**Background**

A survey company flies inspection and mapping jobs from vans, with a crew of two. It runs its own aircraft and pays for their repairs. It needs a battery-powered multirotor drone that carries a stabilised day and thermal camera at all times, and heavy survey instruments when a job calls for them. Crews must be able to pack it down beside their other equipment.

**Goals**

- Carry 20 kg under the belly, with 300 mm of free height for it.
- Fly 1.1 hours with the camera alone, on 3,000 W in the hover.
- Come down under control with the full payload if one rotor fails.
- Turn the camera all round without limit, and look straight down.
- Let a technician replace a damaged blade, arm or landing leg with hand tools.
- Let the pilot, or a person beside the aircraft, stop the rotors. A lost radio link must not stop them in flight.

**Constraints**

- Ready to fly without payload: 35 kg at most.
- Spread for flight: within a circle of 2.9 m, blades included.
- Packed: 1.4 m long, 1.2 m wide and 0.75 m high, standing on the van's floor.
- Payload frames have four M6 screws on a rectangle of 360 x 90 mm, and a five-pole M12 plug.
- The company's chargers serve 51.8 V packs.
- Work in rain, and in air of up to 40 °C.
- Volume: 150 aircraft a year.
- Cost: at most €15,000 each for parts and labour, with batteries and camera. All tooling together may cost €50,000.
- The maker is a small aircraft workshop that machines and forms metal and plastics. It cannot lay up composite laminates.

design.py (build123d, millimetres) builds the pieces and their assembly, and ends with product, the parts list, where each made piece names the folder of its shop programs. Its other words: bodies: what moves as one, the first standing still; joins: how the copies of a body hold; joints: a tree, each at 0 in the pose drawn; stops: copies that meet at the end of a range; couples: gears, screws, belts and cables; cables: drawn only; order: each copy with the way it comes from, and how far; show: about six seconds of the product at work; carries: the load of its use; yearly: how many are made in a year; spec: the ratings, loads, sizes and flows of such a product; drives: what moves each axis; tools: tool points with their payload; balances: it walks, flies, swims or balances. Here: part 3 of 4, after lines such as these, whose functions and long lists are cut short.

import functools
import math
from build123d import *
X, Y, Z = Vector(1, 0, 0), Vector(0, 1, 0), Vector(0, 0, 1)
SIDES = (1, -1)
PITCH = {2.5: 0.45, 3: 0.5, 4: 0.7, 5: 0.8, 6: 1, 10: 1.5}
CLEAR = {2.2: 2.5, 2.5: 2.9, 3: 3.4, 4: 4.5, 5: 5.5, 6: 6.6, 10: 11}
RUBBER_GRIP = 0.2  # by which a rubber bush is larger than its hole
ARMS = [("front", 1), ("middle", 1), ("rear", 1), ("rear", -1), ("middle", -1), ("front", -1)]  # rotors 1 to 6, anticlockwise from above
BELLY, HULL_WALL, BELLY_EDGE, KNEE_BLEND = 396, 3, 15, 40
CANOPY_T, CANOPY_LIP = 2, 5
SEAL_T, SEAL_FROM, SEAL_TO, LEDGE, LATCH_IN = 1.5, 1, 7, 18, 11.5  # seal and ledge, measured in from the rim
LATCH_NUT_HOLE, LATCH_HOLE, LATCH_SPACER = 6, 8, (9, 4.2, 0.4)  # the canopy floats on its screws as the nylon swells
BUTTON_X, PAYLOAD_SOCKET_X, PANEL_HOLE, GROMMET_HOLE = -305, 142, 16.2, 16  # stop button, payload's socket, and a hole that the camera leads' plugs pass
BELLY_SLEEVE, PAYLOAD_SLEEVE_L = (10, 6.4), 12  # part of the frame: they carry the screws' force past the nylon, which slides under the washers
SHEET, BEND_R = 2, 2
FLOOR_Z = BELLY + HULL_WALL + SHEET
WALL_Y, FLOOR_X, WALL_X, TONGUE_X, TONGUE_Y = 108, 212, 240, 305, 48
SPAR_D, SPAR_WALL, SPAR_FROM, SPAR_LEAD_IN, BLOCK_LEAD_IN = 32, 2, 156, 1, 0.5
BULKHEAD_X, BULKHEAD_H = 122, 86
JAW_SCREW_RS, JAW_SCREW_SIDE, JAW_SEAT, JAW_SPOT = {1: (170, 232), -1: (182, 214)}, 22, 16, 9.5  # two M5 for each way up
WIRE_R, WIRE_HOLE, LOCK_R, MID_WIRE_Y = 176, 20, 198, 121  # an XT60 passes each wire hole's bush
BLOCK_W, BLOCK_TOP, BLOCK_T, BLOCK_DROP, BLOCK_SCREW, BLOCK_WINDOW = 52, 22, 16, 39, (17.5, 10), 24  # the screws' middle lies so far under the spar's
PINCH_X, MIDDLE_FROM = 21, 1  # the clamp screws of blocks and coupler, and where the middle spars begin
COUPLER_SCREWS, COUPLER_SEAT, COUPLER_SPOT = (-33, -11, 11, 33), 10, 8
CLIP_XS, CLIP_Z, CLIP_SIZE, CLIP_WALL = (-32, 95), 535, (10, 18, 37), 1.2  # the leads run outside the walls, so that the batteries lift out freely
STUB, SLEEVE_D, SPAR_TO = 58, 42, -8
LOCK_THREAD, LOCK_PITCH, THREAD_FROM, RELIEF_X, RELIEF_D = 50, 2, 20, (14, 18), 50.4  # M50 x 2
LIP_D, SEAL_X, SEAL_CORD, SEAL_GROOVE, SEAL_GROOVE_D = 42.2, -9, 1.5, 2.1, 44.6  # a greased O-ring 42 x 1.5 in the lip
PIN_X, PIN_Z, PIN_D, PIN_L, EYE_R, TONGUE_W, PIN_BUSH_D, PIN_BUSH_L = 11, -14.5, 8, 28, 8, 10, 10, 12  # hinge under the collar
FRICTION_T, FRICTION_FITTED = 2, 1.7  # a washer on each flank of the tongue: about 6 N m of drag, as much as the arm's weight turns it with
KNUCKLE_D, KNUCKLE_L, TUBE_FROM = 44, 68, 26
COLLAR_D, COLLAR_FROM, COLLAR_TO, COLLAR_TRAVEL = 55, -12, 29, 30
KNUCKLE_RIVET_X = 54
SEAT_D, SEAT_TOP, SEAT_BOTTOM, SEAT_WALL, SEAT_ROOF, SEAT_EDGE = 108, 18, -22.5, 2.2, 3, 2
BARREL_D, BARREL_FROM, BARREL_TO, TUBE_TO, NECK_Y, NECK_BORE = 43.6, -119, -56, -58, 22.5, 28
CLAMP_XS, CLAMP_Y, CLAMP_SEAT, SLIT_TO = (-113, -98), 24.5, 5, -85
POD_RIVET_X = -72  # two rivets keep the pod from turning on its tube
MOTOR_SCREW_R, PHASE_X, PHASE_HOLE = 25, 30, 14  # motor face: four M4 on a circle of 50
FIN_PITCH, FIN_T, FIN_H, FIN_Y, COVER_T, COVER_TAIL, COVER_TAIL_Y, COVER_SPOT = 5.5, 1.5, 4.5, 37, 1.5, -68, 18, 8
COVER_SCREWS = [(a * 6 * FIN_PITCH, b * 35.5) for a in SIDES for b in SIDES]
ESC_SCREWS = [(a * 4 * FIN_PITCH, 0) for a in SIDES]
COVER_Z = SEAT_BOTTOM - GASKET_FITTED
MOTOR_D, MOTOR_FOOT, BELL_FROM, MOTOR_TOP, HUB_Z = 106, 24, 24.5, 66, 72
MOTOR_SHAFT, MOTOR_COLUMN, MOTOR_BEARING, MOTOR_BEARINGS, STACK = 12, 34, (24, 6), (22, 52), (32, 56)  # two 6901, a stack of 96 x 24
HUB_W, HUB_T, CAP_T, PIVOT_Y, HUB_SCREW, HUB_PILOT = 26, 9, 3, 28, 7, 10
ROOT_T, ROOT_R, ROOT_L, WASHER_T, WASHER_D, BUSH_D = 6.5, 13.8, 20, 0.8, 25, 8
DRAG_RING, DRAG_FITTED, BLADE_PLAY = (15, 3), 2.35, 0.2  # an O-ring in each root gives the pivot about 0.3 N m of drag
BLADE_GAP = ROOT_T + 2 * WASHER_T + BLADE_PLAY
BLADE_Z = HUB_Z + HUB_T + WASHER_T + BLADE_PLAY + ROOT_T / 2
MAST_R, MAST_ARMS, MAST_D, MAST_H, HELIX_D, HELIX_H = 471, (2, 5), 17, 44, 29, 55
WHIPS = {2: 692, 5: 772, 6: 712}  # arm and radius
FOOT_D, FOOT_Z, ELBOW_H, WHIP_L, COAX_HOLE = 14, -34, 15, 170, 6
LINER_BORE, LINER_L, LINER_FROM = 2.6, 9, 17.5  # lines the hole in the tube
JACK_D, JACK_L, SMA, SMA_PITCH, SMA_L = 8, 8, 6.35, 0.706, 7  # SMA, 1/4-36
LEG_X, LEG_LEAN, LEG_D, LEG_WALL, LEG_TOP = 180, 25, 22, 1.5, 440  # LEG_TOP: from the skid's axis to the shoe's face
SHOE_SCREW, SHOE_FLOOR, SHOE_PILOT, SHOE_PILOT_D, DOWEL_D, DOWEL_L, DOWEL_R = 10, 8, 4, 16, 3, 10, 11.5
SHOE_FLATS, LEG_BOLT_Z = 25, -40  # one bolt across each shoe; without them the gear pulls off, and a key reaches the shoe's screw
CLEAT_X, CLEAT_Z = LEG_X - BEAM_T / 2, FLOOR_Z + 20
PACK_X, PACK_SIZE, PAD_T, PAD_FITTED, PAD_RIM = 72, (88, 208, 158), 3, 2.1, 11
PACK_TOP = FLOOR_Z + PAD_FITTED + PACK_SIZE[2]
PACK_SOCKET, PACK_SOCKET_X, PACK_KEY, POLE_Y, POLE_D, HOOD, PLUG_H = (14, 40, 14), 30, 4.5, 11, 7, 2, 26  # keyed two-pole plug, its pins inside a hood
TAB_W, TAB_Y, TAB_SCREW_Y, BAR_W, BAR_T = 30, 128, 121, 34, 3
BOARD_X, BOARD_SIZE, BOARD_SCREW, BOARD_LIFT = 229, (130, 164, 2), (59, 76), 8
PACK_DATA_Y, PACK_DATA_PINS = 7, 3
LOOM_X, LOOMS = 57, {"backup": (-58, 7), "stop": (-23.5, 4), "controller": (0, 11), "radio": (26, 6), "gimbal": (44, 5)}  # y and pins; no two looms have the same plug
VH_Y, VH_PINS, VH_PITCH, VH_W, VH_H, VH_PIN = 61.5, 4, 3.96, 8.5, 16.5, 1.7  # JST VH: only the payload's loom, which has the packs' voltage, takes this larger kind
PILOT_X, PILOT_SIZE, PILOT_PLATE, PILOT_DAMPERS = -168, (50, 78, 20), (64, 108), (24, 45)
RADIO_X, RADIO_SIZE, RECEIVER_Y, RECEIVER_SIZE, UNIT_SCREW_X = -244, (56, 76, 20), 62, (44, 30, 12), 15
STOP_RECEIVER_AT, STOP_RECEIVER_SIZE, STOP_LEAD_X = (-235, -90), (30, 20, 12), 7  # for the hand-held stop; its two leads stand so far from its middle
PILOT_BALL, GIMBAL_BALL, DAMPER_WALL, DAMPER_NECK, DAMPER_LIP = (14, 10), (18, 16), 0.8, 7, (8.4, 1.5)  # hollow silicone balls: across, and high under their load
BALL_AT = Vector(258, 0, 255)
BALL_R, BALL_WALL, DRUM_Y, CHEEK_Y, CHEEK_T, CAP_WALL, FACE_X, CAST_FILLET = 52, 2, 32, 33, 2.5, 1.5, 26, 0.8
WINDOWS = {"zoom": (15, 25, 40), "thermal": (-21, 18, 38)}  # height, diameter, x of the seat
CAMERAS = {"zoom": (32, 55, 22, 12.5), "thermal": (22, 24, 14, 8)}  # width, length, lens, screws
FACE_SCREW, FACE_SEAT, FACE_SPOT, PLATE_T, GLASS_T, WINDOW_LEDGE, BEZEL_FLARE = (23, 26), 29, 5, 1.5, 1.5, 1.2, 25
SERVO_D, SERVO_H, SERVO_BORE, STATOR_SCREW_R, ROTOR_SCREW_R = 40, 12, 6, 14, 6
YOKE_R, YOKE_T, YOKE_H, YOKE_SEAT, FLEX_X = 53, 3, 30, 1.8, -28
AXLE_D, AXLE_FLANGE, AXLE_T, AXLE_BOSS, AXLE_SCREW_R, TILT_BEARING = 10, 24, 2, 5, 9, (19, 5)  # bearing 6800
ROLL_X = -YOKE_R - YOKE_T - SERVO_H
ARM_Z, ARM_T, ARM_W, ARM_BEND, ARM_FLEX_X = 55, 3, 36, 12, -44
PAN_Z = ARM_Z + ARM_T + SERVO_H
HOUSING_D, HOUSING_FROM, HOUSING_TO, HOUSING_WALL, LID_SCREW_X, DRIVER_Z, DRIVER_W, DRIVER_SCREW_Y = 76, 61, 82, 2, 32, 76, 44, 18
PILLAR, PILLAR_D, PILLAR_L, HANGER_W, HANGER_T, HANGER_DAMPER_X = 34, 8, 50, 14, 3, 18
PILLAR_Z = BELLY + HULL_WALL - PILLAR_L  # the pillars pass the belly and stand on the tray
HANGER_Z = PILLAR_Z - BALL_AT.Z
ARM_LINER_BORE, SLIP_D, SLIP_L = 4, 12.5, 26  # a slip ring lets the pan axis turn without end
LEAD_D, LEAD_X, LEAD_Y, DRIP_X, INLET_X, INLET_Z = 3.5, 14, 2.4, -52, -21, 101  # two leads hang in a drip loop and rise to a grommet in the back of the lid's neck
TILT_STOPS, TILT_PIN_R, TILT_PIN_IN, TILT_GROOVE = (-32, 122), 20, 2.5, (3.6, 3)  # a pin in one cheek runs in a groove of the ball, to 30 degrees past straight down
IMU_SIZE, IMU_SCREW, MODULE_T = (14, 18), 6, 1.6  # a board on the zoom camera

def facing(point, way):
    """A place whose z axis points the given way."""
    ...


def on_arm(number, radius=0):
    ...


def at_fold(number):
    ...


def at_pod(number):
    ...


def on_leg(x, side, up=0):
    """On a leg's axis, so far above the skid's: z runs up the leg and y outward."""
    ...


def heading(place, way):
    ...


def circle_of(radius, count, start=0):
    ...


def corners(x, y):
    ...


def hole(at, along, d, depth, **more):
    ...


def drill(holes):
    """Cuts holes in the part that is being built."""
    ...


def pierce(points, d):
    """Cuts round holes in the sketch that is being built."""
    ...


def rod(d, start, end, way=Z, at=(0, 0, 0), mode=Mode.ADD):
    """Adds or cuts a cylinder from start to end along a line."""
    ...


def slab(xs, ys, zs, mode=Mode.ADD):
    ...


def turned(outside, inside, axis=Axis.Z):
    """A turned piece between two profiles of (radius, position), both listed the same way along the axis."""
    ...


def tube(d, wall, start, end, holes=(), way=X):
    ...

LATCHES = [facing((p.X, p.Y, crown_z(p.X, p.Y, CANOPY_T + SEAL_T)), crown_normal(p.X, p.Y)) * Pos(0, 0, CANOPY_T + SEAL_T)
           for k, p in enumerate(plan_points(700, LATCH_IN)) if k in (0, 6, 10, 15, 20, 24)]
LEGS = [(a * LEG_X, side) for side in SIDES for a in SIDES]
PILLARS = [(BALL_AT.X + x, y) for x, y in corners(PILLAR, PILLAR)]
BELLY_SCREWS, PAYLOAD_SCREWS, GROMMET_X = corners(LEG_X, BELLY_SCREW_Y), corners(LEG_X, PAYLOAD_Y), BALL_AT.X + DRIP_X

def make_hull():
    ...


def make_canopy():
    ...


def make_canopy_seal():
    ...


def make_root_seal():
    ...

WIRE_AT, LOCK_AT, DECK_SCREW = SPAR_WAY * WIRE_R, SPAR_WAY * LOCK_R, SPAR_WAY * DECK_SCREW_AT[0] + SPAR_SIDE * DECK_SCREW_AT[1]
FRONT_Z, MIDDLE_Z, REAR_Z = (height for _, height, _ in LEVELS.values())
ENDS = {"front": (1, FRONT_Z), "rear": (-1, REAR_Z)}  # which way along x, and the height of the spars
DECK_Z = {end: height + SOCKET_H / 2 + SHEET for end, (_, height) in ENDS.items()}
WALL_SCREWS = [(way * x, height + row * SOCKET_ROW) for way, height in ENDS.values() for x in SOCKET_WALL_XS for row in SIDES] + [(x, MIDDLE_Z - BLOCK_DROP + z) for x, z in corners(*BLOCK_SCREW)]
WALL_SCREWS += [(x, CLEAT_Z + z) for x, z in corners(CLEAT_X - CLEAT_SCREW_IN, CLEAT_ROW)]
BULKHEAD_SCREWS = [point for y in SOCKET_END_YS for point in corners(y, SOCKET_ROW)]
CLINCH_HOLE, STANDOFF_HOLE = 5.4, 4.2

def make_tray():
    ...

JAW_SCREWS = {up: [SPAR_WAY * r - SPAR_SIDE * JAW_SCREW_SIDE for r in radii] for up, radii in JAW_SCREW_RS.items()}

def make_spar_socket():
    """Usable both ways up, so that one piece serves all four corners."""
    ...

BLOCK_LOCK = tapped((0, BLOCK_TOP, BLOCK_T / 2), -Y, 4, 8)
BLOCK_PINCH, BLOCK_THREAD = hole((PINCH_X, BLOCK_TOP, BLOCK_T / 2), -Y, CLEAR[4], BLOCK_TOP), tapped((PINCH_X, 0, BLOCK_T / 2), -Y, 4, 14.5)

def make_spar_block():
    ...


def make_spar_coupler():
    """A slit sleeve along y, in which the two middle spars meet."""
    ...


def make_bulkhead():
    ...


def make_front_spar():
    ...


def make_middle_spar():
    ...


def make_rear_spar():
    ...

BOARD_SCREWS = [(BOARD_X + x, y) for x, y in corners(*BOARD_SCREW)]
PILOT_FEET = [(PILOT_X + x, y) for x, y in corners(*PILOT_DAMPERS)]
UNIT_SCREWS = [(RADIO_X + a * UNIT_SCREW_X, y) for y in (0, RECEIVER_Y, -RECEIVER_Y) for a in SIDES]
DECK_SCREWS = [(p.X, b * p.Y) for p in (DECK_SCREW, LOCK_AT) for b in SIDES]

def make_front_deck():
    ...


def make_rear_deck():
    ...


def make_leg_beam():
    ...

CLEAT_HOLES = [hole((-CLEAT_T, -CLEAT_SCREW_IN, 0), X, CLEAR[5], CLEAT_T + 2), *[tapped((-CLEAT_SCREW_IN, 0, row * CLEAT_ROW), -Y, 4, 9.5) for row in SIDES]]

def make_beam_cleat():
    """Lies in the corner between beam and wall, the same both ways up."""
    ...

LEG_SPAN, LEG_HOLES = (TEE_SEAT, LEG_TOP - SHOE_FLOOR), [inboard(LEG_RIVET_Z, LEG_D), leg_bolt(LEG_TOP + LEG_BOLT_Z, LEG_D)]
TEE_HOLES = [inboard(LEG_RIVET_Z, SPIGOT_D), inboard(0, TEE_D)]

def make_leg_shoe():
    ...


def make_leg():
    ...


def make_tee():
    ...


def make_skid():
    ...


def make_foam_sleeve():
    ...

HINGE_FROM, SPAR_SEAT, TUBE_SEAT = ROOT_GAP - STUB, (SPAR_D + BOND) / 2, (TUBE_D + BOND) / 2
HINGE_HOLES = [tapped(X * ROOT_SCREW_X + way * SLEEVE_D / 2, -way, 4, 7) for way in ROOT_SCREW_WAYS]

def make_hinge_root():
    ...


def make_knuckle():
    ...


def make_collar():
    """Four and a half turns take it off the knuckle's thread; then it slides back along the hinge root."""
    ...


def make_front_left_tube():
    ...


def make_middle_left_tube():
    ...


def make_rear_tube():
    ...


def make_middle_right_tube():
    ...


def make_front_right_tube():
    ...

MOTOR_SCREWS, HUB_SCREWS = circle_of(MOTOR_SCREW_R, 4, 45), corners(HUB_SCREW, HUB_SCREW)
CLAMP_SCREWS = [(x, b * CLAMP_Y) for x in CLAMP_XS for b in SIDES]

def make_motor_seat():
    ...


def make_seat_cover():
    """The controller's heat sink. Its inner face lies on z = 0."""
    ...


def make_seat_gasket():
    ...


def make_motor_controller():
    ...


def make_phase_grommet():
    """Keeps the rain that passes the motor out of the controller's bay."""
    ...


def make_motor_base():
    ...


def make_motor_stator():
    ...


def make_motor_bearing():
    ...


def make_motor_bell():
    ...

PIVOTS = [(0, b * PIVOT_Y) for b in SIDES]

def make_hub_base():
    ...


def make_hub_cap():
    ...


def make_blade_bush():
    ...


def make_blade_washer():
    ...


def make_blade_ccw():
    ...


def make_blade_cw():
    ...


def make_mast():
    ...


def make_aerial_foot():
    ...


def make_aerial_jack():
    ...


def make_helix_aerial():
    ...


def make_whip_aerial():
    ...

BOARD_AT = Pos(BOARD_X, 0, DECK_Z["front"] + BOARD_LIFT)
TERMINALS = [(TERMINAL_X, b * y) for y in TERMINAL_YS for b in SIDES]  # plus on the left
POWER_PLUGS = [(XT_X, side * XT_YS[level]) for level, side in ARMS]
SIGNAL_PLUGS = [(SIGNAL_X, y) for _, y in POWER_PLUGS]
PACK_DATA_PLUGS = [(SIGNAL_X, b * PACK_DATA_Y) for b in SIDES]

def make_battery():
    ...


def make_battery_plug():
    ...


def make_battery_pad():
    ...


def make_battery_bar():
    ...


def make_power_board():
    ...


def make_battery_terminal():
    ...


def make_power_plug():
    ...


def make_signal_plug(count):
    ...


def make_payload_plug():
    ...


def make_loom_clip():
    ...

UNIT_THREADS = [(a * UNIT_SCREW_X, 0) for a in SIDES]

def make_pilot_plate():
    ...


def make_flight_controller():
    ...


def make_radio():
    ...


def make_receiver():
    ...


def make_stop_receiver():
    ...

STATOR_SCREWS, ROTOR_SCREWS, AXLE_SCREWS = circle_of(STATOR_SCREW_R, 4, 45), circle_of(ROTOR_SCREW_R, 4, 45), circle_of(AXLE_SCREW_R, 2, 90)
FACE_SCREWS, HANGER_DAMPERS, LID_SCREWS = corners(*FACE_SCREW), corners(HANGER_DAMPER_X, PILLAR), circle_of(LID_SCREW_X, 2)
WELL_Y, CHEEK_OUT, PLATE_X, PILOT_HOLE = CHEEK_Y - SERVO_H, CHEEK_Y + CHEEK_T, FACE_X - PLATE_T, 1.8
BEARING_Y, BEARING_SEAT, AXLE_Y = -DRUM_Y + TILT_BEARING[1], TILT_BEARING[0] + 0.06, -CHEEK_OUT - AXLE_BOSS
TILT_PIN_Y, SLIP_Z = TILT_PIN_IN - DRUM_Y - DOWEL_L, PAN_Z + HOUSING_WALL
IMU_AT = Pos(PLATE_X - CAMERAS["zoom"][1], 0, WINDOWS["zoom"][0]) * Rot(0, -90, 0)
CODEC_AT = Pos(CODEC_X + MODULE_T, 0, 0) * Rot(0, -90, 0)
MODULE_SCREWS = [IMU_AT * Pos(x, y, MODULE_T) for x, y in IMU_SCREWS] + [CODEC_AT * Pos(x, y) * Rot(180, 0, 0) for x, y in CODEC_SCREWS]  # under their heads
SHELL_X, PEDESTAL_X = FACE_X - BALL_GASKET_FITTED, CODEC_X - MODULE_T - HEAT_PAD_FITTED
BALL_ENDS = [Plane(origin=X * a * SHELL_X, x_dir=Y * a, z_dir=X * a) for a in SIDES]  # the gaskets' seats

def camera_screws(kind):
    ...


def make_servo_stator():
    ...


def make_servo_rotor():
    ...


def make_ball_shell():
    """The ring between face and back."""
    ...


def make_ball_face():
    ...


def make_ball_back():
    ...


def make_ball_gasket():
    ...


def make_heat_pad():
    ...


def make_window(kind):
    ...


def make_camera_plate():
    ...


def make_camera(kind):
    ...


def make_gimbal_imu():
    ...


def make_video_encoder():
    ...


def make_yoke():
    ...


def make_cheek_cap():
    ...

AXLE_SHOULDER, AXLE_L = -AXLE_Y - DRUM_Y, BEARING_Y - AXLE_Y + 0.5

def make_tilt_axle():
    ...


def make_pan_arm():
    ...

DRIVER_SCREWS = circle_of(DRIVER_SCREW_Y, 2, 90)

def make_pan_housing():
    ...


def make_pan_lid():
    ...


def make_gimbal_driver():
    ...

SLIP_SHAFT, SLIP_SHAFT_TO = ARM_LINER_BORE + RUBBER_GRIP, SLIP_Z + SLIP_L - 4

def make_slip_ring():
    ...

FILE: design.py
def make_slip_ring_shaft():
    return tube(SLIP_SHAFT, 0.5, ARM_Z, SLIP_SHAFT_TO, way=Z)


def make_hanger():
    with BuildPart() as bar:
        with BuildSketch():
            SlotCenterToCenter(2 * PILLAR, HANGER_W)
            pierce([(a * PILLAR, 0) for a in SIDES], CLEAR[4])
            pierce([(a * HANGER_DAMPER_X, 0) for a in SIDES], DAMPER_NECK)
        extrude(amount=HANGER_T)
    return bar.part


# ================================================================ Standard parts
BUTTON_HEADS = {2.5: (4.7, 1.4, 1.5), 3: (5.7, 1.65, 2), 4: (7.6, 2.2, 2.5), 5: (9.5, 2.75, 3), 6: (10.5, 3.3, 4)}  # ISO 7380: head, height, key
CAP_HEADS = {3: (5.5, 3, 2.5), 4: (7, 4, 3), 5: (8.5, 5, 4), 10: (16, 10, 8)}  # ISO 4762


def screw(d, length, head, key):
    with BuildPart() as piece:
        add(turned([(0.39 * d, -length), (d / 2, 0.12 * d - length), (d / 2, 0), *head], [(0, -length), (0, head[-1][1])]))
        with BuildSketch(Plane.XY.offset(head[-1][1])):
            RegularPolygon(key / 2, 6, major_radius=False)
        extrude(amount=-0.6 * head[-1][1], mode=Mode.SUBTRACT)
    return piece.part


def make_button_screw(d, length):
    across_head, height, key = BUTTON_HEADS[d]
    return screw(d, length, [(across_head / 2, 0), (across_head / 2, 0.15 * height), (0.44 * across_head, 0.45 * height), (0.26 * across_head, height)], key)


def make_cap_screw(d, length):
    across_head, height, key = CAP_HEADS[d]
    return screw(d, length, [(across_head / 2, 0), (across_head / 2, 0.9 * height), (0.45 * across_head, height)], key)


def make_tapping_screw(length):
    with BuildPart() as piece:
        add(turned([(0.2, -length), (1.1, 1.76 - length), (1.1, 0), (2.1, 0), (2.1, 1.06), (1.4, 1.83)], [(0, -length), (0, 1.83)]))
        with Locations((0, 0, 1.83)):
            Box(2, 0.5, 2, mode=Mode.SUBTRACT)
            Box(0.5, 2, 2, mode=Mode.SUBTRACT)
    return piece.part


def make_thumb_screw(length, height):
    """M4, with a knurled disc 16 x 3.5; a higher one has a collar under it."""
    under = height - 3.5
    with BuildPart() as piece:
        add(turned([(1.6, -length), (2, 0.4 - length), (2, 0), *[(4, 0), (4, under)] * (under > 0), (7.6, under), (8, under + 0.4), (8, height - 0.4), (7.6, height)], [(0, -length), (0, height)]))
        with Locations((0, 0, (under + height) / 2)), PolarLocations(8, 24):
            Box(0.8, 0.8, 3.6, rotation=(0, 0, 45), mode=Mode.SUBTRACT)
    return piece.part


def make_lock_nut():
    with BuildPart() as nut:
        with BuildSketch():
            RegularPolygon(3.5, 6, major_radius=False)
        extrude(amount=3.2)
        add(turned([(3.5, 0), (4.05, 0.43), (4.05, 2.77), (3.5, 3.2)], [(0, 0), (0, 3.2)]), mode=Mode.INTERSECT)
        add(turned([(3.3, 3.2), (3.3, 4.5), (2.8, 5)], [(0, 3.2), (0, 5)]))
        rod(4, 0, 5, mode=Mode.SUBTRACT)
    return nut.part


def make_ring(outside, bore, height):
    """A washer, sleeve, stand-off or bearing ring."""
    return turned([(outside / 2, 0), (outside / 2, height)], [(bore / 2, 0), (bore / 2, height)])


NUT_HEAD_T, NUT_THREAD = 1, (-4.2, -8.7)


def make_rivet_nut():
    """M4, as set in the hull's wall."""
    body, (neck, end) = LATCH_NUT_HOLE / 2 - 0.05, NUT_THREAD
    return turned([(4.5, NUT_HEAD_T), (4.5, 0.15), (body, 0), (body, -HULL_WALL - 0.1), (4, -HULL_WALL - 0.4), (4, neck + 0.3), (body, neck), (body, end + 0.4), (body - 0.4, end)],
                  [(2.35, NUT_HEAD_T), (2.35, neck), (2, neck), (2, end)])


def make_clinch_nut():
    return turned([(CLINCH_HOLE / 2, -0.9), (CLINCH_HOLE / 2, 0), (3.95, 0), (3.95, 2)], [(2, -0.9), (2, 2)])


RIVET_D, RIVET_HEAD, RIVET_RIM, RIVET_CROWN, RIVET_BULB, RIVET_MANDREL = 3.2, 6.7, 0.45, 1.3, 4.6, 2


def make_rivet(grip):
    """A blind rivet as set."""
    bore, back = RIVET_MANDREL / 2, -grip
    with BuildPart() as body:
        with BuildSketch(Plane.XZ):
            with BuildLine():
                Polyline((RIVET_HEAD / 2, RIVET_RIM), (RIVET_HEAD / 2, 0), (RIVET_D / 2, 0), (RIVET_D / 2, back))
                Spline((RIVET_D / 2, back), (RIVET_BULB / 2, back - 0.4 * RIVET_D), (0.54 * RIVET_D, back - RIVET_D), tangents=((1, 0), (-0.2, -1)))  # swollen by the mandrel
                Polyline((0.54 * RIVET_D, back - RIVET_D), (bore, back - RIVET_D), (bore, RIVET_CROWN))
                ThreePointArc((bore, RIVET_CROWN), (0.32 * RIVET_HEAD, RIVET_RIM + 0.72 * (RIVET_CROWN - RIVET_RIM)), (RIVET_HEAD / 2, RIVET_RIM))
            make_face()
        revolve(axis=Axis.Z)
    return body.part


def make_dowel(d, length):
    ease_in = 0.1 * d
    return turned([(d / 2 - ease_in, 0), (d / 2, ease_in), (d / 2, length - ease_in), (d / 2 - ease_in, length)], [(0, 0), (0, length)])


def make_hinge_bush():
    """As it sits in its H7 bore."""
    return turned([(PIN_BUSH_D / 2 - 0.2, 0), (PIN_BUSH_D / 2, 0.6), (PIN_BUSH_D / 2, PIN_BUSH_L - 0.6), (PIN_BUSH_D / 2 - 0.2, PIN_BUSH_L)], [(PIN_D / 2 + 0.02, 0), (PIN_D / 2 + 0.02, PIN_BUSH_L)])


def make_o_ring(bore, cord):
    with BuildPart() as ring:
        Torus((bore + cord) / 2, cord / 2)
    return ring.part


def make_damper(d, top, sheet):
    """A hollow ball with a neck and a lip at each end, which are pulled through two sheets."""
    neck, lip, lip_h, bore = DAMPER_NECK / 2, DAMPER_LIP[0] / 2, DAMPER_LIP[1], DAMPER_NECK / 2 - 1.2
    end = [(bore, -sheet - lip_h), (neck - 0.3, -sheet - lip_h), (lip, -sheet - 0.3), (lip, -sheet), (neck, -sheet), (neck, 0), (lip, 0)]
    with BuildPart() as ball:
        with BuildSketch(Plane.XZ):
            with BuildLine():
                for points in (end, [(r, top - z) for r, z in end]):
                    Polyline(*points)
                ThreePointArc((lip, 0), (d / 2, top / 2), (lip, top))
                Polyline(end[0], (bore, DAMPER_WALL), (lip - 0.4, DAMPER_WALL))
                ThreePointArc((lip - 0.4, DAMPER_WALL), (d / 2 - DAMPER_WALL, top / 2), (lip - 0.4, top - DAMPER_WALL))
                Polyline((lip - 0.4, top - DAMPER_WALL), (bore, top - DAMPER_WALL), (bore, top + sheet + lip_h))
            make_face()
        revolve(axis=Axis.Z)
    return ball.part


def make_pillar():
    with BuildPart() as pillar:
        rod(PILLAR_D, 0, PILLAR_L)
        for start in (0, PILLAR_L - 12):
            rod(4, start, start + 12, mode=Mode.SUBTRACT)
    return pillar.part


def make_grommet():
    half = GROMMET_HOLE / 2
    with BuildPart() as grommet:
        add(turned([(half - 0.4, -HULL_WALL - 2), (half + 0.6, -HULL_WALL - 0.4), (half + 0.6, -HULL_WALL), (half, -HULL_WALL), (half, 0), (half + 2, 0), (half + 2, 1.2), (half + 1.2, 2)], [(0, -HULL_WALL - 2), (0, 2)]))
        drill([hole((0, b * LEAD_Y, 2), -Z, LEAD_D, HULL_WALL + 5) for b in SIDES])
    return grommet.part


def make_cable_bush(d, length):
    half, tight = d / 2, (d + RUBBER_GRIP) / 2
    return turned([(half - 0.4, -length), (tight, 0.6 - length), (tight, 0), (half + 2, 0), (half + 2, 1), (half + 1.5, 1.5)], [(half - 1, -length), (half - 1, 1), (half - 0.5, 1.5)])


def make_button_body():
    with BuildPart() as body:
        add(turned([(7, -26), (7, -15), (8, -15), (8, 0), (9, 0), (9, 1.2), (8.2, 2)], [(0, -26), (0, -3.1), (6.1, -3.1), (6.1, 2)]))
        with Locations((-4, 0, -29.5), (0, 0, -29.5), (4, 0, -29.5)):
            Box(0.5, 2.8, 7)
    return body.part


def make_button_cap():
    return turned([(6, -0.5), (6, 2), (5.7, 2.3)], [(0, -0.5), (0, 2.3)])


def make_panel_nut(flats):
    with BuildPart() as nut:
        with BuildSketch(Plane.XY.offset(-HULL_WALL)):
            RegularPolygon(flats / 2, 6, major_radius=False)
            Circle(8, mode=Mode.SUBTRACT)
        extrude(amount=-3)
    return nut.part


def make_payload_socket():
    """M12, A-coded, five contacts."""
    with BuildPart() as socket:
        add(turned([(8, -15), (8, 0), (10, 0), (10, 3.6), (9.6, 4)], [(0, -15), (0, 3.5), (4.2, 3.5), (4.2, -5), (6, -5), (6, 4)]))
        drill([hole((x, y, 3.5), -Z, 1.1, 8) for x, y in [(0, 0), *circle_of(2.75, 4, 45)]])
        slab((-0.45, 0.45), (3.85, 5), (-5, 4), mode=Mode.SUBTRACT)  # keyway
    return socket.part


# ================================================================ Where the copies stand
NUMBERS = range(1, len(ARMS) + 1)
FOLDS, PODS = [at_fold(n) for n in NUMBERS], [at_pod(n) for n in NUMBERS]
SOCKETS = [Pos(0, 0, FRONT_Z), Pos(0, 0, FRONT_Z) * Rot(180, 0, 0), Pos(0, 0, REAR_Z) * Rot(0, 180, 0), Pos(0, 0, REAR_Z) * Rot(0, 0, 180)]
JAW_SEATS = [place * facing(at + Z * up * JAW_SEAT, Z * up) for place in SOCKETS for up in [round(heading(place, Z).Z)] for at in JAW_SCREWS[up]]
BLOCKS = [Plane(origin=(0, b * (WALL_Y - BLOCK_T), MIDDLE_Z), x_dir=X * -b, z_dir=Y * b).location for b in SIDES]
BULKHEADS = [Plane(origin=(way * (BULKHEAD_X - SHEET), 0, height), x_dir=Y * way, z_dir=X * way).location for way, height in ENDS.values()]
CLEATS = [Pos(a * CLEAT_X, b * WALL_Y, CLEAT_Z) * Rot(90 - 90 * b, 90 - 90 * a, 0) for a in SIDES for b in SIDES]
FEET, TABS = [on_leg(x, side) for x, side in LEGS], corners(PACK_X, TAB_SCREW_Y)
SKIDS = [on_leg(0, side) for side in SIDES]
BLADES = [Pos(x, y, BLADE_Z) * Rot(0, 0, 180) for x, y in PIVOTS]  # folded inward
CAP_Z = HUB_Z + HUB_T + BLADE_GAP
MASTS = [on_arm(n, MAST_R) for n in MAST_ARMS]
UNDER = Rot(180, 0, 0)
JACKS = [mast * Pos(0, 0, MAST_H) for mast in MASTS] + [on_arm(n, r) * Pos(0, 0, FOOT_Z) * Rot(0, 180, 0) for n, r in WHIPS.items()]
LINERS = [place * Pos(0, 0, LINER_FROM) for place in MASTS + [on_arm(n, r) * UNDER for n, r in WHIPS.items()]]
PACKS = [Pos(a * PACK_X, 0, 0) for a in SIDES]
BOARD_TOP = BOARD_AT * Pos(0, 0, BOARD_SIZE[2])
REAR_DECK = DECK_Z["rear"]
PILOT_Z = REAR_DECK + PILOT_BALL[1] + SHEET
BUTTON_AT, PAYLOAD_SOCKET_AT = (facing((x, 0, BELLY), -Z) for x in (BUTTON_X, PAYLOAD_SOCKET_X))
PAYLOAD_Z = FLOOR_Z - PAYLOAD_SLEEVE_L
LOOM_AT = {name: BOARD_TOP * Pos(LOOM_X, y) for name, (y, _) in {**LOOMS, "payload": (VH_Y, VH_PINS)}.items()}
GIMBAL = Pos(BALL_AT)
# Pan, roll and tilt motors: the stator's place, and how thick the pieces are that stator and rotor are screwed to
SERVOS = [(GIMBAL * facing((0, 0, PAN_Z), -Z), HOUSING_WALL, ARM_T), (GIMBAL * facing((ROLL_X, 0, 0), X), ARM_T, YOKE_SEAT), (GIMBAL * facing((0, CHEEK_Y, 0), -Y), CHEEK_T, BALL_WALL)]
AXLE_AT = GIMBAL * Plane(origin=(0, AXLE_Y, 0), x_dir=X, z_dir=Y).location
CAMERA_PLATE_AT = GIMBAL * Plane(origin=(PLATE_X, 0, 0), x_dir=Y, z_dir=X).location
ARM_LINERS = [GIMBAL * place for place in (Pos(0, 0, ARM_Z), Pos(ARM_FLEX_X, 0, ARM_Z), facing((ROLL_X, 0, 0), -X))]
WASHER_FITTED, GRIPS = 0.85, {"gear": 5.3, "skid": 4.2, "knuckle": 3.3, "pod": 3.85}


def rivets(x, d):
    return [facing((x, b * d / 2, 0), Y * b) for b in SIDES]


if __name__ == "__main__":
    hull, canopy, canopy_seal = make_hull(), make_canopy(), make_canopy_seal()
    tray, spar_socket, spar_block, bulkhead, leg_beam = make_tray(), make_spar_socket(), make_spar_block(), make_bulkhead(), make_leg_beam()
    spar_coupler, cap_m4x20, cap_m4x35, cap_m5x30 = make_spar_coupler(), make_cap_screw(4, 20), make_cap_screw(4, 35), make_cap_screw(5, 30)
    front_spar, middle_spar, rear_spar, front_deck, rear_deck = make_front_spar(), make_middle_spar(), make_rear_spar(), make_front_deck(), make_rear_deck()
    beam_cleat, leg_shoe, leg, tee, skid, foam_sleeve = make_beam_cleat(), make_leg_shoe(), make_leg(), make_tee(), make_skid(), make_foam_sleeve()
    hinge_root, knuckle, collar, hinge_pin, hinge_bush = make_hinge_root(), make_knuckle(), make_collar(), make_dowel(PIN_D, PIN_L), make_hinge_bush()
    o_ring, friction_washer, dowel, lock_nut = make_o_ring(SLEEVE_D, SEAL_CORD), make_ring(2 * EYE_R, PIN_BUSH_D - 0.3, FRICTION_T), make_dowel(DOWEL_D, DOWEL_L), make_lock_nut()
    front_left_tube, middle_left_tube, rear_tube = make_front_left_tube(), make_middle_left_tube(), make_rear_tube()
    middle_right_tube, front_right_tube = make_middle_right_tube(), make_front_right_tube()
    motor_seat, seat_cover, seat_gasket, motor_controller = make_motor_seat(), make_seat_cover(), make_seat_gasket(), make_motor_controller()
    motor_base, motor_stator, motor_bearing, motor_bell = make_motor_base(), make_motor_stator(), make_motor_bearing(), make_motor_bell()
    hub_base, hub_cap, blade_bush, blade_washer, blade_ccw, blade_cw = make_hub_base(), make_hub_cap(), make_blade_bush(), make_blade_washer(), make_blade_ccw(), make_blade_cw()
    mast, aerial_foot, aerial_jack, helix_aerial, whip_aerial = make_mast(), make_aerial_foot(), make_aerial_jack(), make_helix_aerial(), make_whip_aerial()

    battery, battery_plug, battery_pad, battery_bar = make_battery(), make_battery_plug(), make_battery_pad(), make_battery_bar()
    power_board, battery_terminal, power_plug = make_power_board(), make_battery_terminal(), make_power_plug()
    signal_plug, loom_plugs = make_signal_plug(2), {name: make_signal_plug(count) for name, (_, count) in LOOMS.items()}
    pack_data_plug, payload_plug = make_signal_plug(PACK_DATA_PINS), make_payload_plug()
    pilot_plate, flight_controller, radio, receiver, stop_receiver = make_pilot_plate(), make_flight_controller(), make_radio(), make_receiver(), make_stop_receiver()
    button_body, button_cap, button_nut, grommet, cable_bush = make_button_body(), make_button_cap(), make_panel_nut(18), make_grommet(), make_cable_bush(WIRE_HOLE, 13)
    payload_socket, socket_nut, payload_sleeve = make_payload_socket(), make_panel_nut(19), make_ring(*BELLY_SLEEVE, PAYLOAD_SLEEVE_L)
    servo_stator, servo_rotor, gimbal_driver, hanger, pillar = make_servo_stator(), make_servo_rotor(), make_gimbal_driver(), make_hanger(), make_pillar()
    slip_ring, slip_ring_shaft, gimbal_imu, video_encoder = make_slip_ring(), make_slip_ring_shaft(), make_gimbal_imu(), make_video_encoder()
    gimbal_damper, pilot_damper = make_damper(*GIMBAL_BALL, HANGER_T), make_damper(*PILOT_BALL, SHEET)
    pan_housing, pan_lid, pan_arm, yoke, cheek_cap, tilt_axle = make_pan_housing(), make_pan_lid(), make_pan_arm(), make_yoke(), make_cheek_cap(), make_tilt_axle()
    ball_shell, ball_face, ball_back, ball_gasket, camera_plate, heat_pad = make_ball_shell(), make_ball_face(), make_ball_back(), make_ball_gasket(), make_camera_plate(), make_heat_pad()
    zoom_camera, thermal_camera, zoom_window, thermal_window = make_camera("zoom"), make_camera("thermal"), make_window("zoom"), make_window("thermal")
    inner_ring, outer_ring = make_ring(12.9, AXLE_D, TILT_BEARING[1]), make_ring(TILT_BEARING[0], 13.3, TILT_BEARING[1])
    m25x6, m3x6, m3x8 = make_button_screw(2.5, 6), make_button_screw(3, 6), make_button_screw(3, 8)
    m4x8, m4x10, m4x12, m4x30 = make_button_screw(4, 8), make_button_screw(4, 10), make_button_screw(4, 12), make_button_screw(4, 30)
    m4x35, m5x20, m6x20, cap_m3x12, cap_m10x30 = make_button_screw(4, 35), make_button_screw(5, 20), make_button_screw(6, 20), make_cap_screw(3, 12), make_cap_screw(SHOE_SCREW, 30)
    short_tapping, long_tapping, thumb_screw, canopy_screw = make_tapping_screw(6.5), make_tapping_screw(9.5), make_thumb_screw(8, 9.5), make_thumb_screw(12, 3.5)
    rivet, rivet_nut, clinch_nut = {name: make_rivet(grip) for name, grip in GRIPS.items()}, make_rivet_nut(), make_clinch_nut()
    aerial_liner, arm_liner = make_ring(COAX_HOLE + RUBBER_GRIP, LINER_BORE, LINER_L), make_ring(SERVO_BORE + RUBBER_GRIP, ARM_LINER_BORE, ARM_T)
    belly_sleeve, canopy_spacer = make_ring(*BELLY_SLEEVE, HULL_WALL), make_ring(*LATCH_SPACER)
    root_seal, drag_ring, phase_grommet, loom_clip, spar_bush = make_root_seal(), make_o_ring(*DRAG_RING), make_phase_grommet(), make_loom_clip(), make_cable_bush(WIRE_HOLE, 6.5)
    m6_washer, sealing_washer, stand_off = make_ring(18, 6.4, 1.6), make_ring(14, 4, 1), make_ring(STANDOFF_HOLE, 3, BOARD_LIFT + SHEET)

    assembly = Compound(children=[
        Location() * hull,  # Hull-1
        Location() * canopy,  # Canopy-1
        Location() * canopy_seal,  # Canopy seal-1
        *[place * Pos(0, 0, -CANOPY_T - SEAL_T) * rivet_nut for place in LATCHES],  # Canopy insert
        *[place * Pos(0, 0, NUT_HEAD_T - CANOPY_T - SEAL_T) * canopy_spacer for place in LATCHES],  # Canopy spacer
        *[place * sealing_washer for place in LATCHES],  # Canopy washer
        *[place * Pos(0, 0, WASHER_FITTED) * canopy_screw for place in LATCHES],  # Canopy screw
        Location() * tray,  # Tray-1
        *[facing((x, y, PACK_TOP - SHEET), -Z) * clinch_nut for x, y in TABS],  # Clinch nut
        *[Pos(x, b * (WALL_Y + SHEET), CLIP_Z) * Rot(0, 0, 90 - 90 * b) * loom_clip for b in SIDES for x in CLIP_XS],  # Loom clip
        *[place * spar_socket for place in SOCKETS],  # Spar socket
        *[place * spar_block for place in BLOCKS],  # Spar block
        *[facing((x, b * (WALL_Y + SHEET), z), Y * b) * m4x10 for b in SIDES for x, z in WALL_SCREWS],  # Wall screw
        *[place * bulkhead for place in BULKHEADS],  # Bulkhead
        *[place * Pos(x, y) * UNDER * m4x10 for place in BULKHEADS for x, y in BULKHEAD_SCREWS],  # Bulkhead screw
        *[Pos(a * LEG_X, 0, 0) * Rot(0, 0, 90 - 90 * a) * leg_beam for a in SIDES],  # Leg beam
        *[place * beam_cleat for place in CLEATS],  # Beam cleat
        *[place * facing(CLEAT_HOLES[0]["at"], -X) * cap_m5x30 for place in CLEATS],  # Cleat screw
        *[Pos(x, y, BELLY) * belly_sleeve for x, y in BELLY_SCREWS],  # Belly sleeve
        *[Pos(x, y, BELLY) * UNDER * m6_washer for x, y in BELLY_SCREWS],  # Belly washer
        *[Pos(x, y, BELLY - 1.6) * UNDER * m6x20 for x, y in BELLY_SCREWS],  # Belly screw
        *[Pos(x, y, PAYLOAD_Z) * payload_sleeve for x, y in PAYLOAD_SCREWS],  # Payload sleeve
        PAYLOAD_SOCKET_AT * payload_socket,  # Payload socket-1
        PAYLOAD_SOCKET_AT * socket_nut,  # Socket nut-1
        *[on_arm(n) * front_spar for n in (1, 6)],  # Front spar
        *[on_arm(n) * middle_spar for n in (2, 5)],  # Middle spar
        *[on_arm(n) * rear_spar for n in (3, 4)],  # Rear spar
        Pos(0, 0, MIDDLE_Z) * spar_coupler,  # Spar coupler-1
        *[Pos(PINCH_X, y, MIDDLE_Z + COUPLER_SEAT) * cap_m4x20 for y in COUPLER_SCREWS],  # Coupler screw
        *[place * cap_m5x30 for place in JAW_SEATS],  # Socket screw
        *[place * facing(BLOCK_PINCH["at"], Y) * cap_m4x35 for place in BLOCKS],  # Block screw
        *[facing((x, y, MIDDLE_Z), X * x) * spar_bush for x, y in corners(SPAR_D / 2, MID_WIRE_Y)],  # Spar bush
        *[place * facing(BLOCK_LOCK["at"], Y) * m4x8 for place in BLOCKS],  # Spar screw
        *[place * Pos(0, 0, LEG_TOP) * leg_shoe for place in FEET],  # Leg shoe
        *[place * Pos(0, -DOWEL_R, LEG_TOP - DOWEL_L / 2) * dowel for place in FEET],  # Shoe dowel
        *[place * Pos(0, 0, LEG_TOP - SHOE_FLOOR) * UNDER * cap_m10x30 for place in FEET],  # Shoe screw
        *[place * facing((SHOE_FLATS / 2, 0, LEG_TOP + LEG_BOLT_Z), X) * m4x35 for place in FEET],  # Leg bolt
        *[place * facing((-SHOE_FLATS / 2, 0, LEG_TOP + LEG_BOLT_Z), -X) * lock_nut for place in FEET],  # Leg nut
        *[place * leg for place in FEET],  # Leg
        *[place * tee for place in FEET],  # Tee
        *[place * skid for place in SKIDS],  # Skid
        *[place * Rot(0, 0, turn) * foam_sleeve for place in SKIDS for turn in (0, 180)],  # Foam sleeve
        *[place * facing(LEG_HOLES[0]["at"], -Y) * rivet["gear"] for place in FEET],  # Gear rivet
        *[place * facing(TEE_HOLES[1]["at"], -Y) * rivet["skid"] for place in FEET],  # Skid rivet
        *[fold * Pos(HINGE_FROM, 0, 0) * root_seal for fold in FOLDS],  # Root seal
        *[fold * hinge_root for fold in FOLDS],  # Hinge root
        *[fold * facing(h["at"], -Vector(h["along"])) * m4x8 for fold in FOLDS for h in HINGE_HOLES],  # Root screw
        *[fold * facing((SEAL_X, 0, 0), X) * o_ring for fold in FOLDS],  # Collar seal
        *[fold * facing((PIN_X, -PIN_L / 2, PIN_Z), Y) * hinge_pin for fold in FOLDS],  # Hinge pin
        *[fold * facing((PIN_X, -PIN_BUSH_L / 2, PIN_Z), Y) * hinge_bush for fold in FOLDS],  # Hinge bush
        *[fold * facing((PIN_X, b * TONGUE_W / 2, PIN_Z), Y * b) * friction_washer for fold in FOLDS for b in SIDES],  # Friction washer
        *[fold * knuckle for fold in FOLDS],  # Knuckle
        *[fold * collar for fold in FOLDS],  # Collar
        *[fold * place * rivet["knuckle"] for fold in FOLDS for place in rivets(KNUCKLE_RIVET_X, KNUCKLE_D)],  # Knuckle rivet
        on_arm(1) * front_left_tube,  # Front left tube-1
        on_arm(2) * middle_left_tube,  # Middle left tube-1
        *[on_arm(n) * rear_tube for n in (3, 4)],  # Rear tube
        on_arm(5) * middle_right_tube,  # Middle right tube-1
        on_arm(6) * front_right_tube,  # Front right tube-1
        *[pod * motor_seat for pod in PODS],  # Motor seat
        *[pod * Pos(x, y, CLAMP_SEAT) * cap_m3x12 for pod in PODS for x, y in CLAMP_SCREWS],  # Clamp screw
        *[pod * place * rivet["pod"] for pod in PODS for place in rivets(POD_RIVET_X, 2 * NECK_Y)],  # Pod rivet
        *[pod * Pos(0, 0, COVER_Z) * seat_gasket for pod in PODS],  # Seat gasket
        *[pod * Pos(0, 0, COVER_Z) * seat_cover for pod in PODS],  # Seat cover
        *[pod * Pos(x, y, COVER_Z - COVER_T) * UNDER * m3x8 for pod in PODS for x, y in COVER_SCREWS],  # Cover screw
        *[pod * Pos(0, 0, COVER_Z) * motor_controller for pod in PODS],  # Motor controller
        *[pod * Pos(x, y, COVER_Z - COVER_T) * UNDER * m3x6 for pod in PODS for x, y in ESC_SCREWS],  # Controller screw
        *[pod * Pos(PHASE_X, 0, SEAT_TOP - SEAT_ROOF) * phase_grommet for pod in PODS],  # Phase grommet
        *[pod * motor_base for pod in PODS],  # Motor base
        *[pod * motor_stator for pod in PODS],  # Motor stator
        *[pod * Pos(0, 0, z) * motor_bearing for pod in PODS for z in MOTOR_BEARINGS],  # Motor bearing
        *[pod * motor_bell for pod in PODS],  # Motor bell
        *[pod * Pos(x, y, SEAT_TOP - SEAT_ROOF) * UNDER * m4x8 for pod in PODS for x, y in MOTOR_SCREWS],  # Motor screw
        *[pod * Pos(0, 0, HUB_Z) * hub_base for pod in PODS],  # Hub base
        *[pod * Pos(0, 0, CAP_Z) * hub_cap for pod in PODS],  # Hub cap
        *[pod * Pos(x, y, CAP_Z + CAP_T) * m4x30 for pod in PODS for x, y in HUB_SCREWS],  # Hub screw
        *[pod * Pos(x, y, CAP_Z + CAP_T) * m5x20 for pod in PODS for x, y in PIVOTS],  # Pivot screw
        *[pod * Pos(x, y, HUB_Z + HUB_T) * blade_bush for pod in PODS for x, y in PIVOTS],  # Blade bush
        *[pod * Pos(x, y, z) * blade_washer for pod in PODS for z in (HUB_Z + HUB_T, CAP_Z - WASHER_T) for x, y in PIVOTS],  # Blade washer
        *[pod * Pos(x, y, HUB_Z + HUB_T + WASHER_T + DRAG_FITTED / 2) * drag_ring for pod in PODS for x, y in PIVOTS],  # Drag ring
        *[pod * place * blade_ccw for pod in PODS[0::2] for place in BLADES],  # Blade CCW
        *[pod * place * blade_cw for pod in PODS[1::2] for place in BLADES],  # Blade CW
        *[place * mast for place in MASTS],  # Mast
        *[on_arm(n, r) * aerial_foot for n, r in WHIPS.items()],  # Aerial foot
        *[place * aerial_liner for place in LINERS],  # Aerial liner
        *[place * aerial_jack for place in JACKS],  # Aerial jack
        *[place * helix_aerial for place in JACKS[:len(MASTS)]],  # Satellite aerial
        *[place * whip_aerial for place in JACKS[len(MASTS):]],  # Radio aerial
        Pos(0, 0, DECK_Z["front"] - SHEET) * front_deck,  # Front deck-1
        Pos(0, 0, REAR_DECK - SHEET) * rear_deck,  # Rear deck-1
        *[Pos(way * x, y, DECK_Z[end]) * m4x12 for end, (way, _) in ENDS.items() for x, y in DECK_SCREWS],  # Deck screw
        *[Pos(way * WIRE_AT.X, b * WIRE_AT.Y, DECK_Z[end]) * cable_bush for end, (way, _) in ENDS.items() for b in SIDES],  # Cable bush
        *[Pos(x, y, DECK_Z["front"] - SHEET) * stand_off for x, y in BOARD_SCREWS],  # Stand-off
        BOARD_AT * power_board,  # Power board-1
        *[BOARD_TOP * Pos(x, y) * m3x6 for x, y in corners(*BOARD_SCREW)],  # Board screw
        *[BOARD_TOP * Pos(x, y) * battery_terminal for x, y in TERMINALS],  # Battery terminal
        *[BOARD_TOP * Pos(x, y) * power_plug for x, y in POWER_PLUGS],  # Power plug
        *[BOARD_TOP * Pos(x, y) * signal_plug for x, y in SIGNAL_PLUGS],  # Signal plug
        LOOM_AT["controller"] * loom_plugs["controller"],  # Controller plug-1
        LOOM_AT["backup"] * loom_plugs["backup"],  # Backup plug-1
        LOOM_AT["stop"] * loom_plugs["stop"],  # Stop plug-1
        LOOM_AT["radio"] * loom_plugs["radio"],  # Radio plug-1
        LOOM_AT["gimbal"] * loom_plugs["gimbal"],  # Loom plug-1
        LOOM_AT["payload"] * payload_plug,  # Payload plug-1
        *[BOARD_TOP * Pos(x, y) * pack_data_plug for x, y in PACK_DATA_PLUGS],  # Pack data plug
        *[Pos(x, y, REAR_DECK) * pilot_damper for x, y in PILOT_FEET],  # Pilot damper
        *[Pos(x, y, REAR_DECK - SHEET) * UNDER * m3x6 for x, y in UNIT_SCREWS],  # Avionics screw
        Pos(PILOT_X, 0, PILOT_Z - SHEET) * pilot_plate,  # Pilot plate-1
        Pos(PILOT_X, 0, PILOT_Z) * flight_controller,  # Flight controller-1
        *[Pos(PILOT_X + x, y, PILOT_Z - SHEET) * UNDER * m3x6 for x, y in UNIT_THREADS],  # Pilot screw
        Pos(RADIO_X, 0, REAR_DECK) * radio,  # Radio-1
        *[Pos(RADIO_X, b * RECEIVER_Y, REAR_DECK) * receiver for b in SIDES],  # Satellite receiver
        Pos(*STOP_RECEIVER_AT, REAR_DECK) * stop_receiver,  # Stop receiver-1
        BUTTON_AT * button_body,  # Arming switch-1
        BUTTON_AT * button_cap,  # Arming button-1
        BUTTON_AT * button_nut,  # Switch nut-1
        Pos(GROMMET_X, 0, BELLY + HULL_WALL) * grommet,  # Grommet-1
        GIMBAL * Pos(INLET_X, 0, INLET_Z) * Rot(0, -90, 0) * grommet,  # Grommet-2
        *[place * Pos(0, 0, FLOOR_Z) * battery_pad for place in PACKS],  # Battery pad
        *[place * Pos(0, 0, FLOOR_Z + PAD_FITTED) * battery for place in PACKS],  # Battery
        *[place * Pos(0, 0, PACK_TOP) * battery_bar for place in PACKS],  # Battery bar
        *[Pos(x, y, PACK_TOP + BAR_T) * thumb_screw for x, y in TABS],  # Thumb screw
        *[place * Pos(PACK_SOCKET_X, 0, PACK_TOP) * battery_plug for place in PACKS],  # Battery plug
        *[Pos(x, y, PILLAR_Z) * pillar for x, y in PILLARS],  # Pillar
        *[Pos(x, y, FLOOR_Z) * m4x10 for x, y in PILLARS],  # Pillar screw
        *[GIMBAL * Pos(0, b * PILLAR, HANGER_Z - HANGER_T) * hanger for b in SIDES],  # Hanger
        *[Pos(x, y, PILLAR_Z - HANGER_T) * UNDER * m4x8 for x, y in PILLARS],  # Hanger screw
        *[GIMBAL * Pos(x, y, HANGER_Z) * gimbal_damper for x, y in HANGER_DAMPERS],  # Gimbal damper
        GIMBAL * pan_lid,  # Pan lid-1
        *[GIMBAL * Pos(x, y, HOUSING_TO + HOUSING_WALL) * short_tapping for x, y in LID_SCREWS],  # Lid screw
        GIMBAL * pan_housing,  # Pan housing-1
        GIMBAL * Pos(0, 0, DRIVER_Z) * gimbal_driver,  # Gimbal driver-1
        *[GIMBAL * Pos(x, y, DRIVER_Z + MODULE_T) * short_tapping for x, y in DRIVER_SCREWS],  # Driver screw
        GIMBAL * slip_ring,  # Slip ring-1
        GIMBAL * slip_ring_shaft,  # Slip ring shaft-1
        *[place * servo_stator for place, _, _ in SERVOS],  # Gimbal stator
        *[place * servo_rotor for place, _, _ in SERVOS],  # Gimbal rotor
        *[place * Pos(x, y, -thick) * UNDER * m25x6 for place, thick, _ in SERVOS for x, y in STATOR_SCREWS],  # Stator screw
        *[place * Pos(x, y, SERVO_H + thick) * m25x6 for place, _, thick in SERVOS for x, y in ROTOR_SCREWS],  # Rotor screw
        GIMBAL * pan_arm,  # Pan arm-1
        *[place * arm_liner for place in ARM_LINERS],  # Arm liner
        GIMBAL * yoke,  # Yoke-1
        *[GIMBAL * facing((0, 0, 0), Y * b) * cheek_cap for b in SIDES],  # Cheek cap
        GIMBAL * facing((-TILT_PIN_R, TILT_PIN_Y, 0), Y) * dowel,  # Tilt stop pin-1
        AXLE_AT * tilt_axle,  # Tilt axle-1
        *[AXLE_AT * Pos(x, y, -AXLE_T) * UNDER * short_tapping for x, y in AXLE_SCREWS],  # Axle screw
        AXLE_AT * Pos(0, 0, AXLE_SHOULDER) * inner_ring,  # Tilt bearing inner ring-1
        AXLE_AT * Pos(0, 0, AXLE_SHOULDER) * outer_ring,  # Tilt bearing outer ring-1
        GIMBAL * ball_shell,  # Ball shell-1
        GIMBAL * ball_face,  # Ball face-1
        GIMBAL * ball_back,  # Ball back-1
        *[GIMBAL * end.location * ball_gasket for end in BALL_ENDS],  # Ball gasket
        *[GIMBAL * facing((a * FACE_SEAT, y, z), X * a) * long_tapping for a in SIDES for y, z in FACE_SCREWS],  # Face screw
        CAMERA_PLATE_AT * camera_plate,  # Camera plate-1
        GIMBAL * zoom_camera,  # Zoom camera-1
        GIMBAL * thermal_camera,  # Thermal camera-1
        *[CAMERA_PLATE_AT * Pos(x, y, PLATE_T) * m25x6 for kind in CAMERAS for x, y in camera_screws(kind)],  # Camera screw
        GIMBAL * IMU_AT * gimbal_imu,  # Gimbal IMU-1
        GIMBAL * CODEC_AT * video_encoder,  # Video encoder-1
        GIMBAL * Pos(PEDESTAL_X, 0, 0) * heat_pad,  # Heat pad-1
        *[GIMBAL * place * m25x6 for place in MODULE_SCREWS],  # Module screw
        GIMBAL * Pos(WINDOWS["zoom"][2], 0, WINDOWS["zoom"][0]) * zoom_window,  # Zoom window-1
        GIMBAL * Pos(WINDOWS["thermal"][2], 0, WINDOWS["thermal"][0]) * thermal_window,  # Thermal window-1
    ])


# ================================================================ The product
def own(name, number=1, each=1):
    """The names of the copies that belong to one arm, leg or motor."""
    return [f"{name}-{(number - 1) * each + k}" for k in range(1, each + 1)]


def every(name, count):
    return own(name, 1, count)


def numbers(vector):
    return [round(v, 3) + 0.0 for v in vector]


TUBES = dict(zip(NUMBERS, ["Front left tube-1", "Middle left tube-1", "Rear tube-1", "Rear tube-2", "Middle right tube-1", "Front right tube-1"]))
SPARS = dict(zip(NUMBERS, ["Front spar-1", "Middle spar-1", "Rear spar-1", "Rear spar-2", "Middle spar-2", "Front spar-2"]))
SPAR_SEATS = dict(zip(NUMBERS, ["Spar socket-1", "Spar block-1", "Spar socket-3", "Spar socket-4", "Spar block-2", "Spar socket-2"]))
# Each aerial: its arm, its holder, its liner, its jack and itself
AERIALS = [(n, f"Mast-{k}", f"Aerial liner-{k}", f"Aerial jack-{k}", f"Satellite aerial-{k}") for k, n in enumerate(MAST_ARMS, 1)]
AERIALS += [(n, f"Aerial foot-{k}", f"Aerial liner-{k + len(MAST_ARMS)}", f"Aerial jack-{k + len(MAST_ARMS)}", f"Radio aerial-{k}") for k, n in enumerate(WHIPS, 1)]


def blades_of(n):
    return own("Blade CCW" if n % 2 else "Blade CW", (n + 1) // 2, 2)


def motor_of(n):
    return own("Motor base", n) + own("Motor stator", n) + own("Motor bearing", n, 2)


# ---- Pieces
def made(name, material, finish, **more):
    return name, {"folder": name.lower().replace(" ", "_"), "material": material, "finish": finish, **more}


def bought(name, what, finish=None, **more):
    return name, {"bought": what, **({"finish": finish} if finish else {}), **more}


def thread(d, start, end, male=False, pitch=None):
    return {"male": male, "d": d, "pitch": pitch or PITCH[d], "from": list(start), "to": list(end)}


def threads(d, points, start, end):
    return [thread(d, numbers((x, y, start)), numbers((x, y, end))) for x, y in points]


ALLOY, STRONG, SHEET_ALLOY = "aluminium 6061-T6", "aluminium 7075-T6", "aluminium 5052-H32"
ANODISED = "#202124 anodised aluminium"
BLACK, DARK, GREY, WHITE, BLACK_STEEL = "#202124 paint", "#26272a plastic", "#3a3c40 paint", "white paint", "blackened steel"
MOTOR = "brushless outrunner motor 100 KV, 52 V, 3.3 N m, 6 N m peak, 106 x 54"
SERVO = "brushless gimbal motor with magnetic encoder and hollow shaft, 24 V, 0.1 N m, 40 x 12"
SWITCH = "sealed latching push button for a 16 mm hole, 3 A"
SLIP_RING = "capsule slip ring 12.5 x 26 with hollow shaft, 18 ways with Ethernet, 2 A"
PAYLOAD_SOCKET = "sealed M12 panel socket with nut for a 16 mm hole, A-coded, 5 poles, 60 V, 4 A"
RIVETS = {"Knuckle rivet": (6, 0.35), "Pod rivet": (8, 0.4), "Skid rivet": (8, 0.4), "Gear rivet": (10, 0.45)}  # length and grams
LOOM_PLUGS = {"controller": "Controller plug", "backup": "Backup plug", "stop": "Stop plug", "radio": "Radio plug", "gimbal": "Loom plug", "payload": "Payload plug"}
SMA_THREAD = [thread(SMA, (0, 0, 0), (0, 0, SMA_L + 1), pitch=SMA_PITCH)]
# Every screw in a metal thread is set with medium threadlocker, but for the canopy's, the thumb screws and the legs' bolts, which rubber, a patch and a lock nut hold.
SCREWS = {"ISO7380 M2.5x6": ["Stator screw", "Rotor screw", "Camera screw", "Module screw"],
          "ISO7380 M3x6": ["Controller screw", "Board screw", "Avionics screw", "Pilot screw"],
          "ISO7380 M3x8": ["Cover screw"], "ISO7380 M4x8": ["Spar screw", "Root screw", "Motor screw", "Hanger screw"], "ISO7380 M4x10": ["Wall screw", "Bulkhead screw", "Pillar screw"],
          "ISO7380 M4x12": ["Deck screw"], "ISO7380 M4x30": ["Hub screw"], "ISO7380 M4x35": ["Leg bolt"], "ISO10511 M4": ["Leg nut"], "ISO7380 M5x20": ["Pivot screw"],
          "ISO4762 M4x20": ["Coupler screw"], "ISO4762 M4x35": ["Block screw"], "ISO4762 M5x30": ["Socket screw", "Cleat screw"],
          "ISO4762 M3x12": ["Clamp screw"], "ISO4762 M10x30": ["Shoe screw"], "TAPPING 2.2x6.5": ["Lid screw", "Driver screw", "Axle screw"], "TAPPING 2.2x9.5": ["Face screw"]}
PIECES = dict([
    made("Hull", "PA6", WHITE), made("Canopy", "ABS", WHITE),
    *[made(name, SHEET_ALLOY, "aluminium") for name in ("Tray", "Bulkhead", "Front deck", "Rear deck", "Battery bar", "Pilot plate", "Camera plate")],
    *[made(name, ALLOY, "aluminium") for name in ("Spar socket", "Spar block", "Spar coupler", "Leg beam", "Tilt axle")],
    *[made(name, STRONG, "aluminium") for name in ("Front spar", "Middle spar", "Rear spar")],
    *[made(name, STRONG, ANODISED) for name in ("Leg", "Leg shoe", "Skid", "Hinge root", "Hub base", "Hub cap", "Front left tube", "Middle left tube", "Rear tube", "Middle right tube", "Front right tube")],
    *[made(name, ALLOY, ANODISED) for name in ("Tee", "Motor seat", "Seat cover")],
    made("Knuckle", STRONG, ANODISED, threads=[thread(LOCK_THREAD, (THREAD_FROM, 0, 0), (COLLAR_TO, 0, 0), True, LOCK_PITCH)]),
    made("Collar", STRONG, ANODISED, threads=[thread(LOCK_THREAD, (RELIEF_X[1], 0, 0), (COLLAR_TO, 0, 0), False, LOCK_PITCH)]),
    made("Foam sleeve", "foam", "black foam"), made("Root seal", "foam", "black foam"), made("Battery pad", "foam", "black foam"), made("Seat gasket", "rubber EPDM", "black rubber"),
    made("Blade bush", "stainless steel 303", "stainless steel"), made("Blade washer", "acetal (POM)", "black plastic"),
    made("Blade CCW", "PBT-GF30", DARK), made("Blade CW", "PBT-GF30", DARK), made("Mast", "PA12", DARK), made("Aerial foot", "PA12", DARK),
    *[made(name, "PA12", GREY) for name in ("Pan lid", "Pan housing", "Yoke", "Cheek cap", "Ball shell")],
    made("Ball face", "aluminium A356", GREY), made("Ball back", "aluminium A356", GREY), made("Ball gasket", "foam", "black foam"),
    made("Pan arm", SHEET_ALLOY, GREY), made("Hanger", SHEET_ALLOY, ANODISED), made("Power board", "FR4", "green plastic"), made("Beam cleat", ALLOY, "aluminium"),
    *[bought(name, size, BLACK_STEEL) for size, names in SCREWS.items() for name in names],
    bought("Canopy screw", "knurled thumb screw M4 x 12, low, head 16 x 3.5", WHITE, material="stainless steel 303", grams=6.4, threads=[thread(4, (0, 0, 0), (0, 0, -12), True)]),
    bought("Canopy insert", "blind rivet nut M4, flat head, sheet 0.5-3, steel", "zinc steel", material="zinc steel", grams=1.38, threads=threads(4, [(0, 0)], *NUT_THREAD), set=True),
    bought("Belly screw", "ISO7380 M6x20"), bought("Shoe dowel", "ISO2338 3x10"), bought("Tilt stop pin", "ISO2338 3x10"),
    bought("Payload sleeve", "aluminium spacer sleeve 10 x 6.4 x 12", ANODISED, material="aluminium", grams=1.5),
    bought("Payload socket", PAYLOAD_SOCKET, "nickel", material="brass, nickel plated", grams=21, threads=[thread(16, (0, 0, 0), (0, 0, -15), True, 1.5), thread(12, (0, 0, 4), (0, 0, -5), False, 1)]),

    bought("Socket nut", PAYLOAD_SOCKET, "nickel", material="brass, nickel plated", grams=2.8, threads=[thread(16, (0, 0, -HULL_WALL), (0, 0, -HULL_WALL - 3), False, 1.5)]),
    bought("Belly washer", "large washer ISO 7093, 6.4 x 18 x 1.6", "stainless steel", material="stainless steel 304", grams=2.8),
    bought("Belly sleeve", "aluminium spacer sleeve 10 x 6.4 x 3", "aluminium", material="aluminium", grams=0.4),
    # The canopy spacers have three inner teeth that keep them and the screws on the canopy; they are drawn with a plain bore and laid on the hull
    bought("Canopy spacer", "nylon retaining washer for M4, 9 x 4.2 x 0.4", "white plastic", material="PA6", grams=0.02), bought("Drag ring", "ORING 15x3"),
    bought("Loom clip", "self-adhesive nylon cable clamp 37 x 18 x 10", "black plastic", material="PA6", grams=1.4),
    bought("Spar bush", "rubber cable bush 20 x 18 x 6.5, flanged", "black rubber", material="rubber", grams=0.9),
    bought("Phase grommet", "rubber sealing insert for a 14 mm hole and three 3.5 mm leads", "black rubber", material="rubber EPDM", grams=0.8),
    bought("Arm liner", "rubber cable sleeve 6 x 4 x 3", "black rubber", material="rubber", grams=0.06),
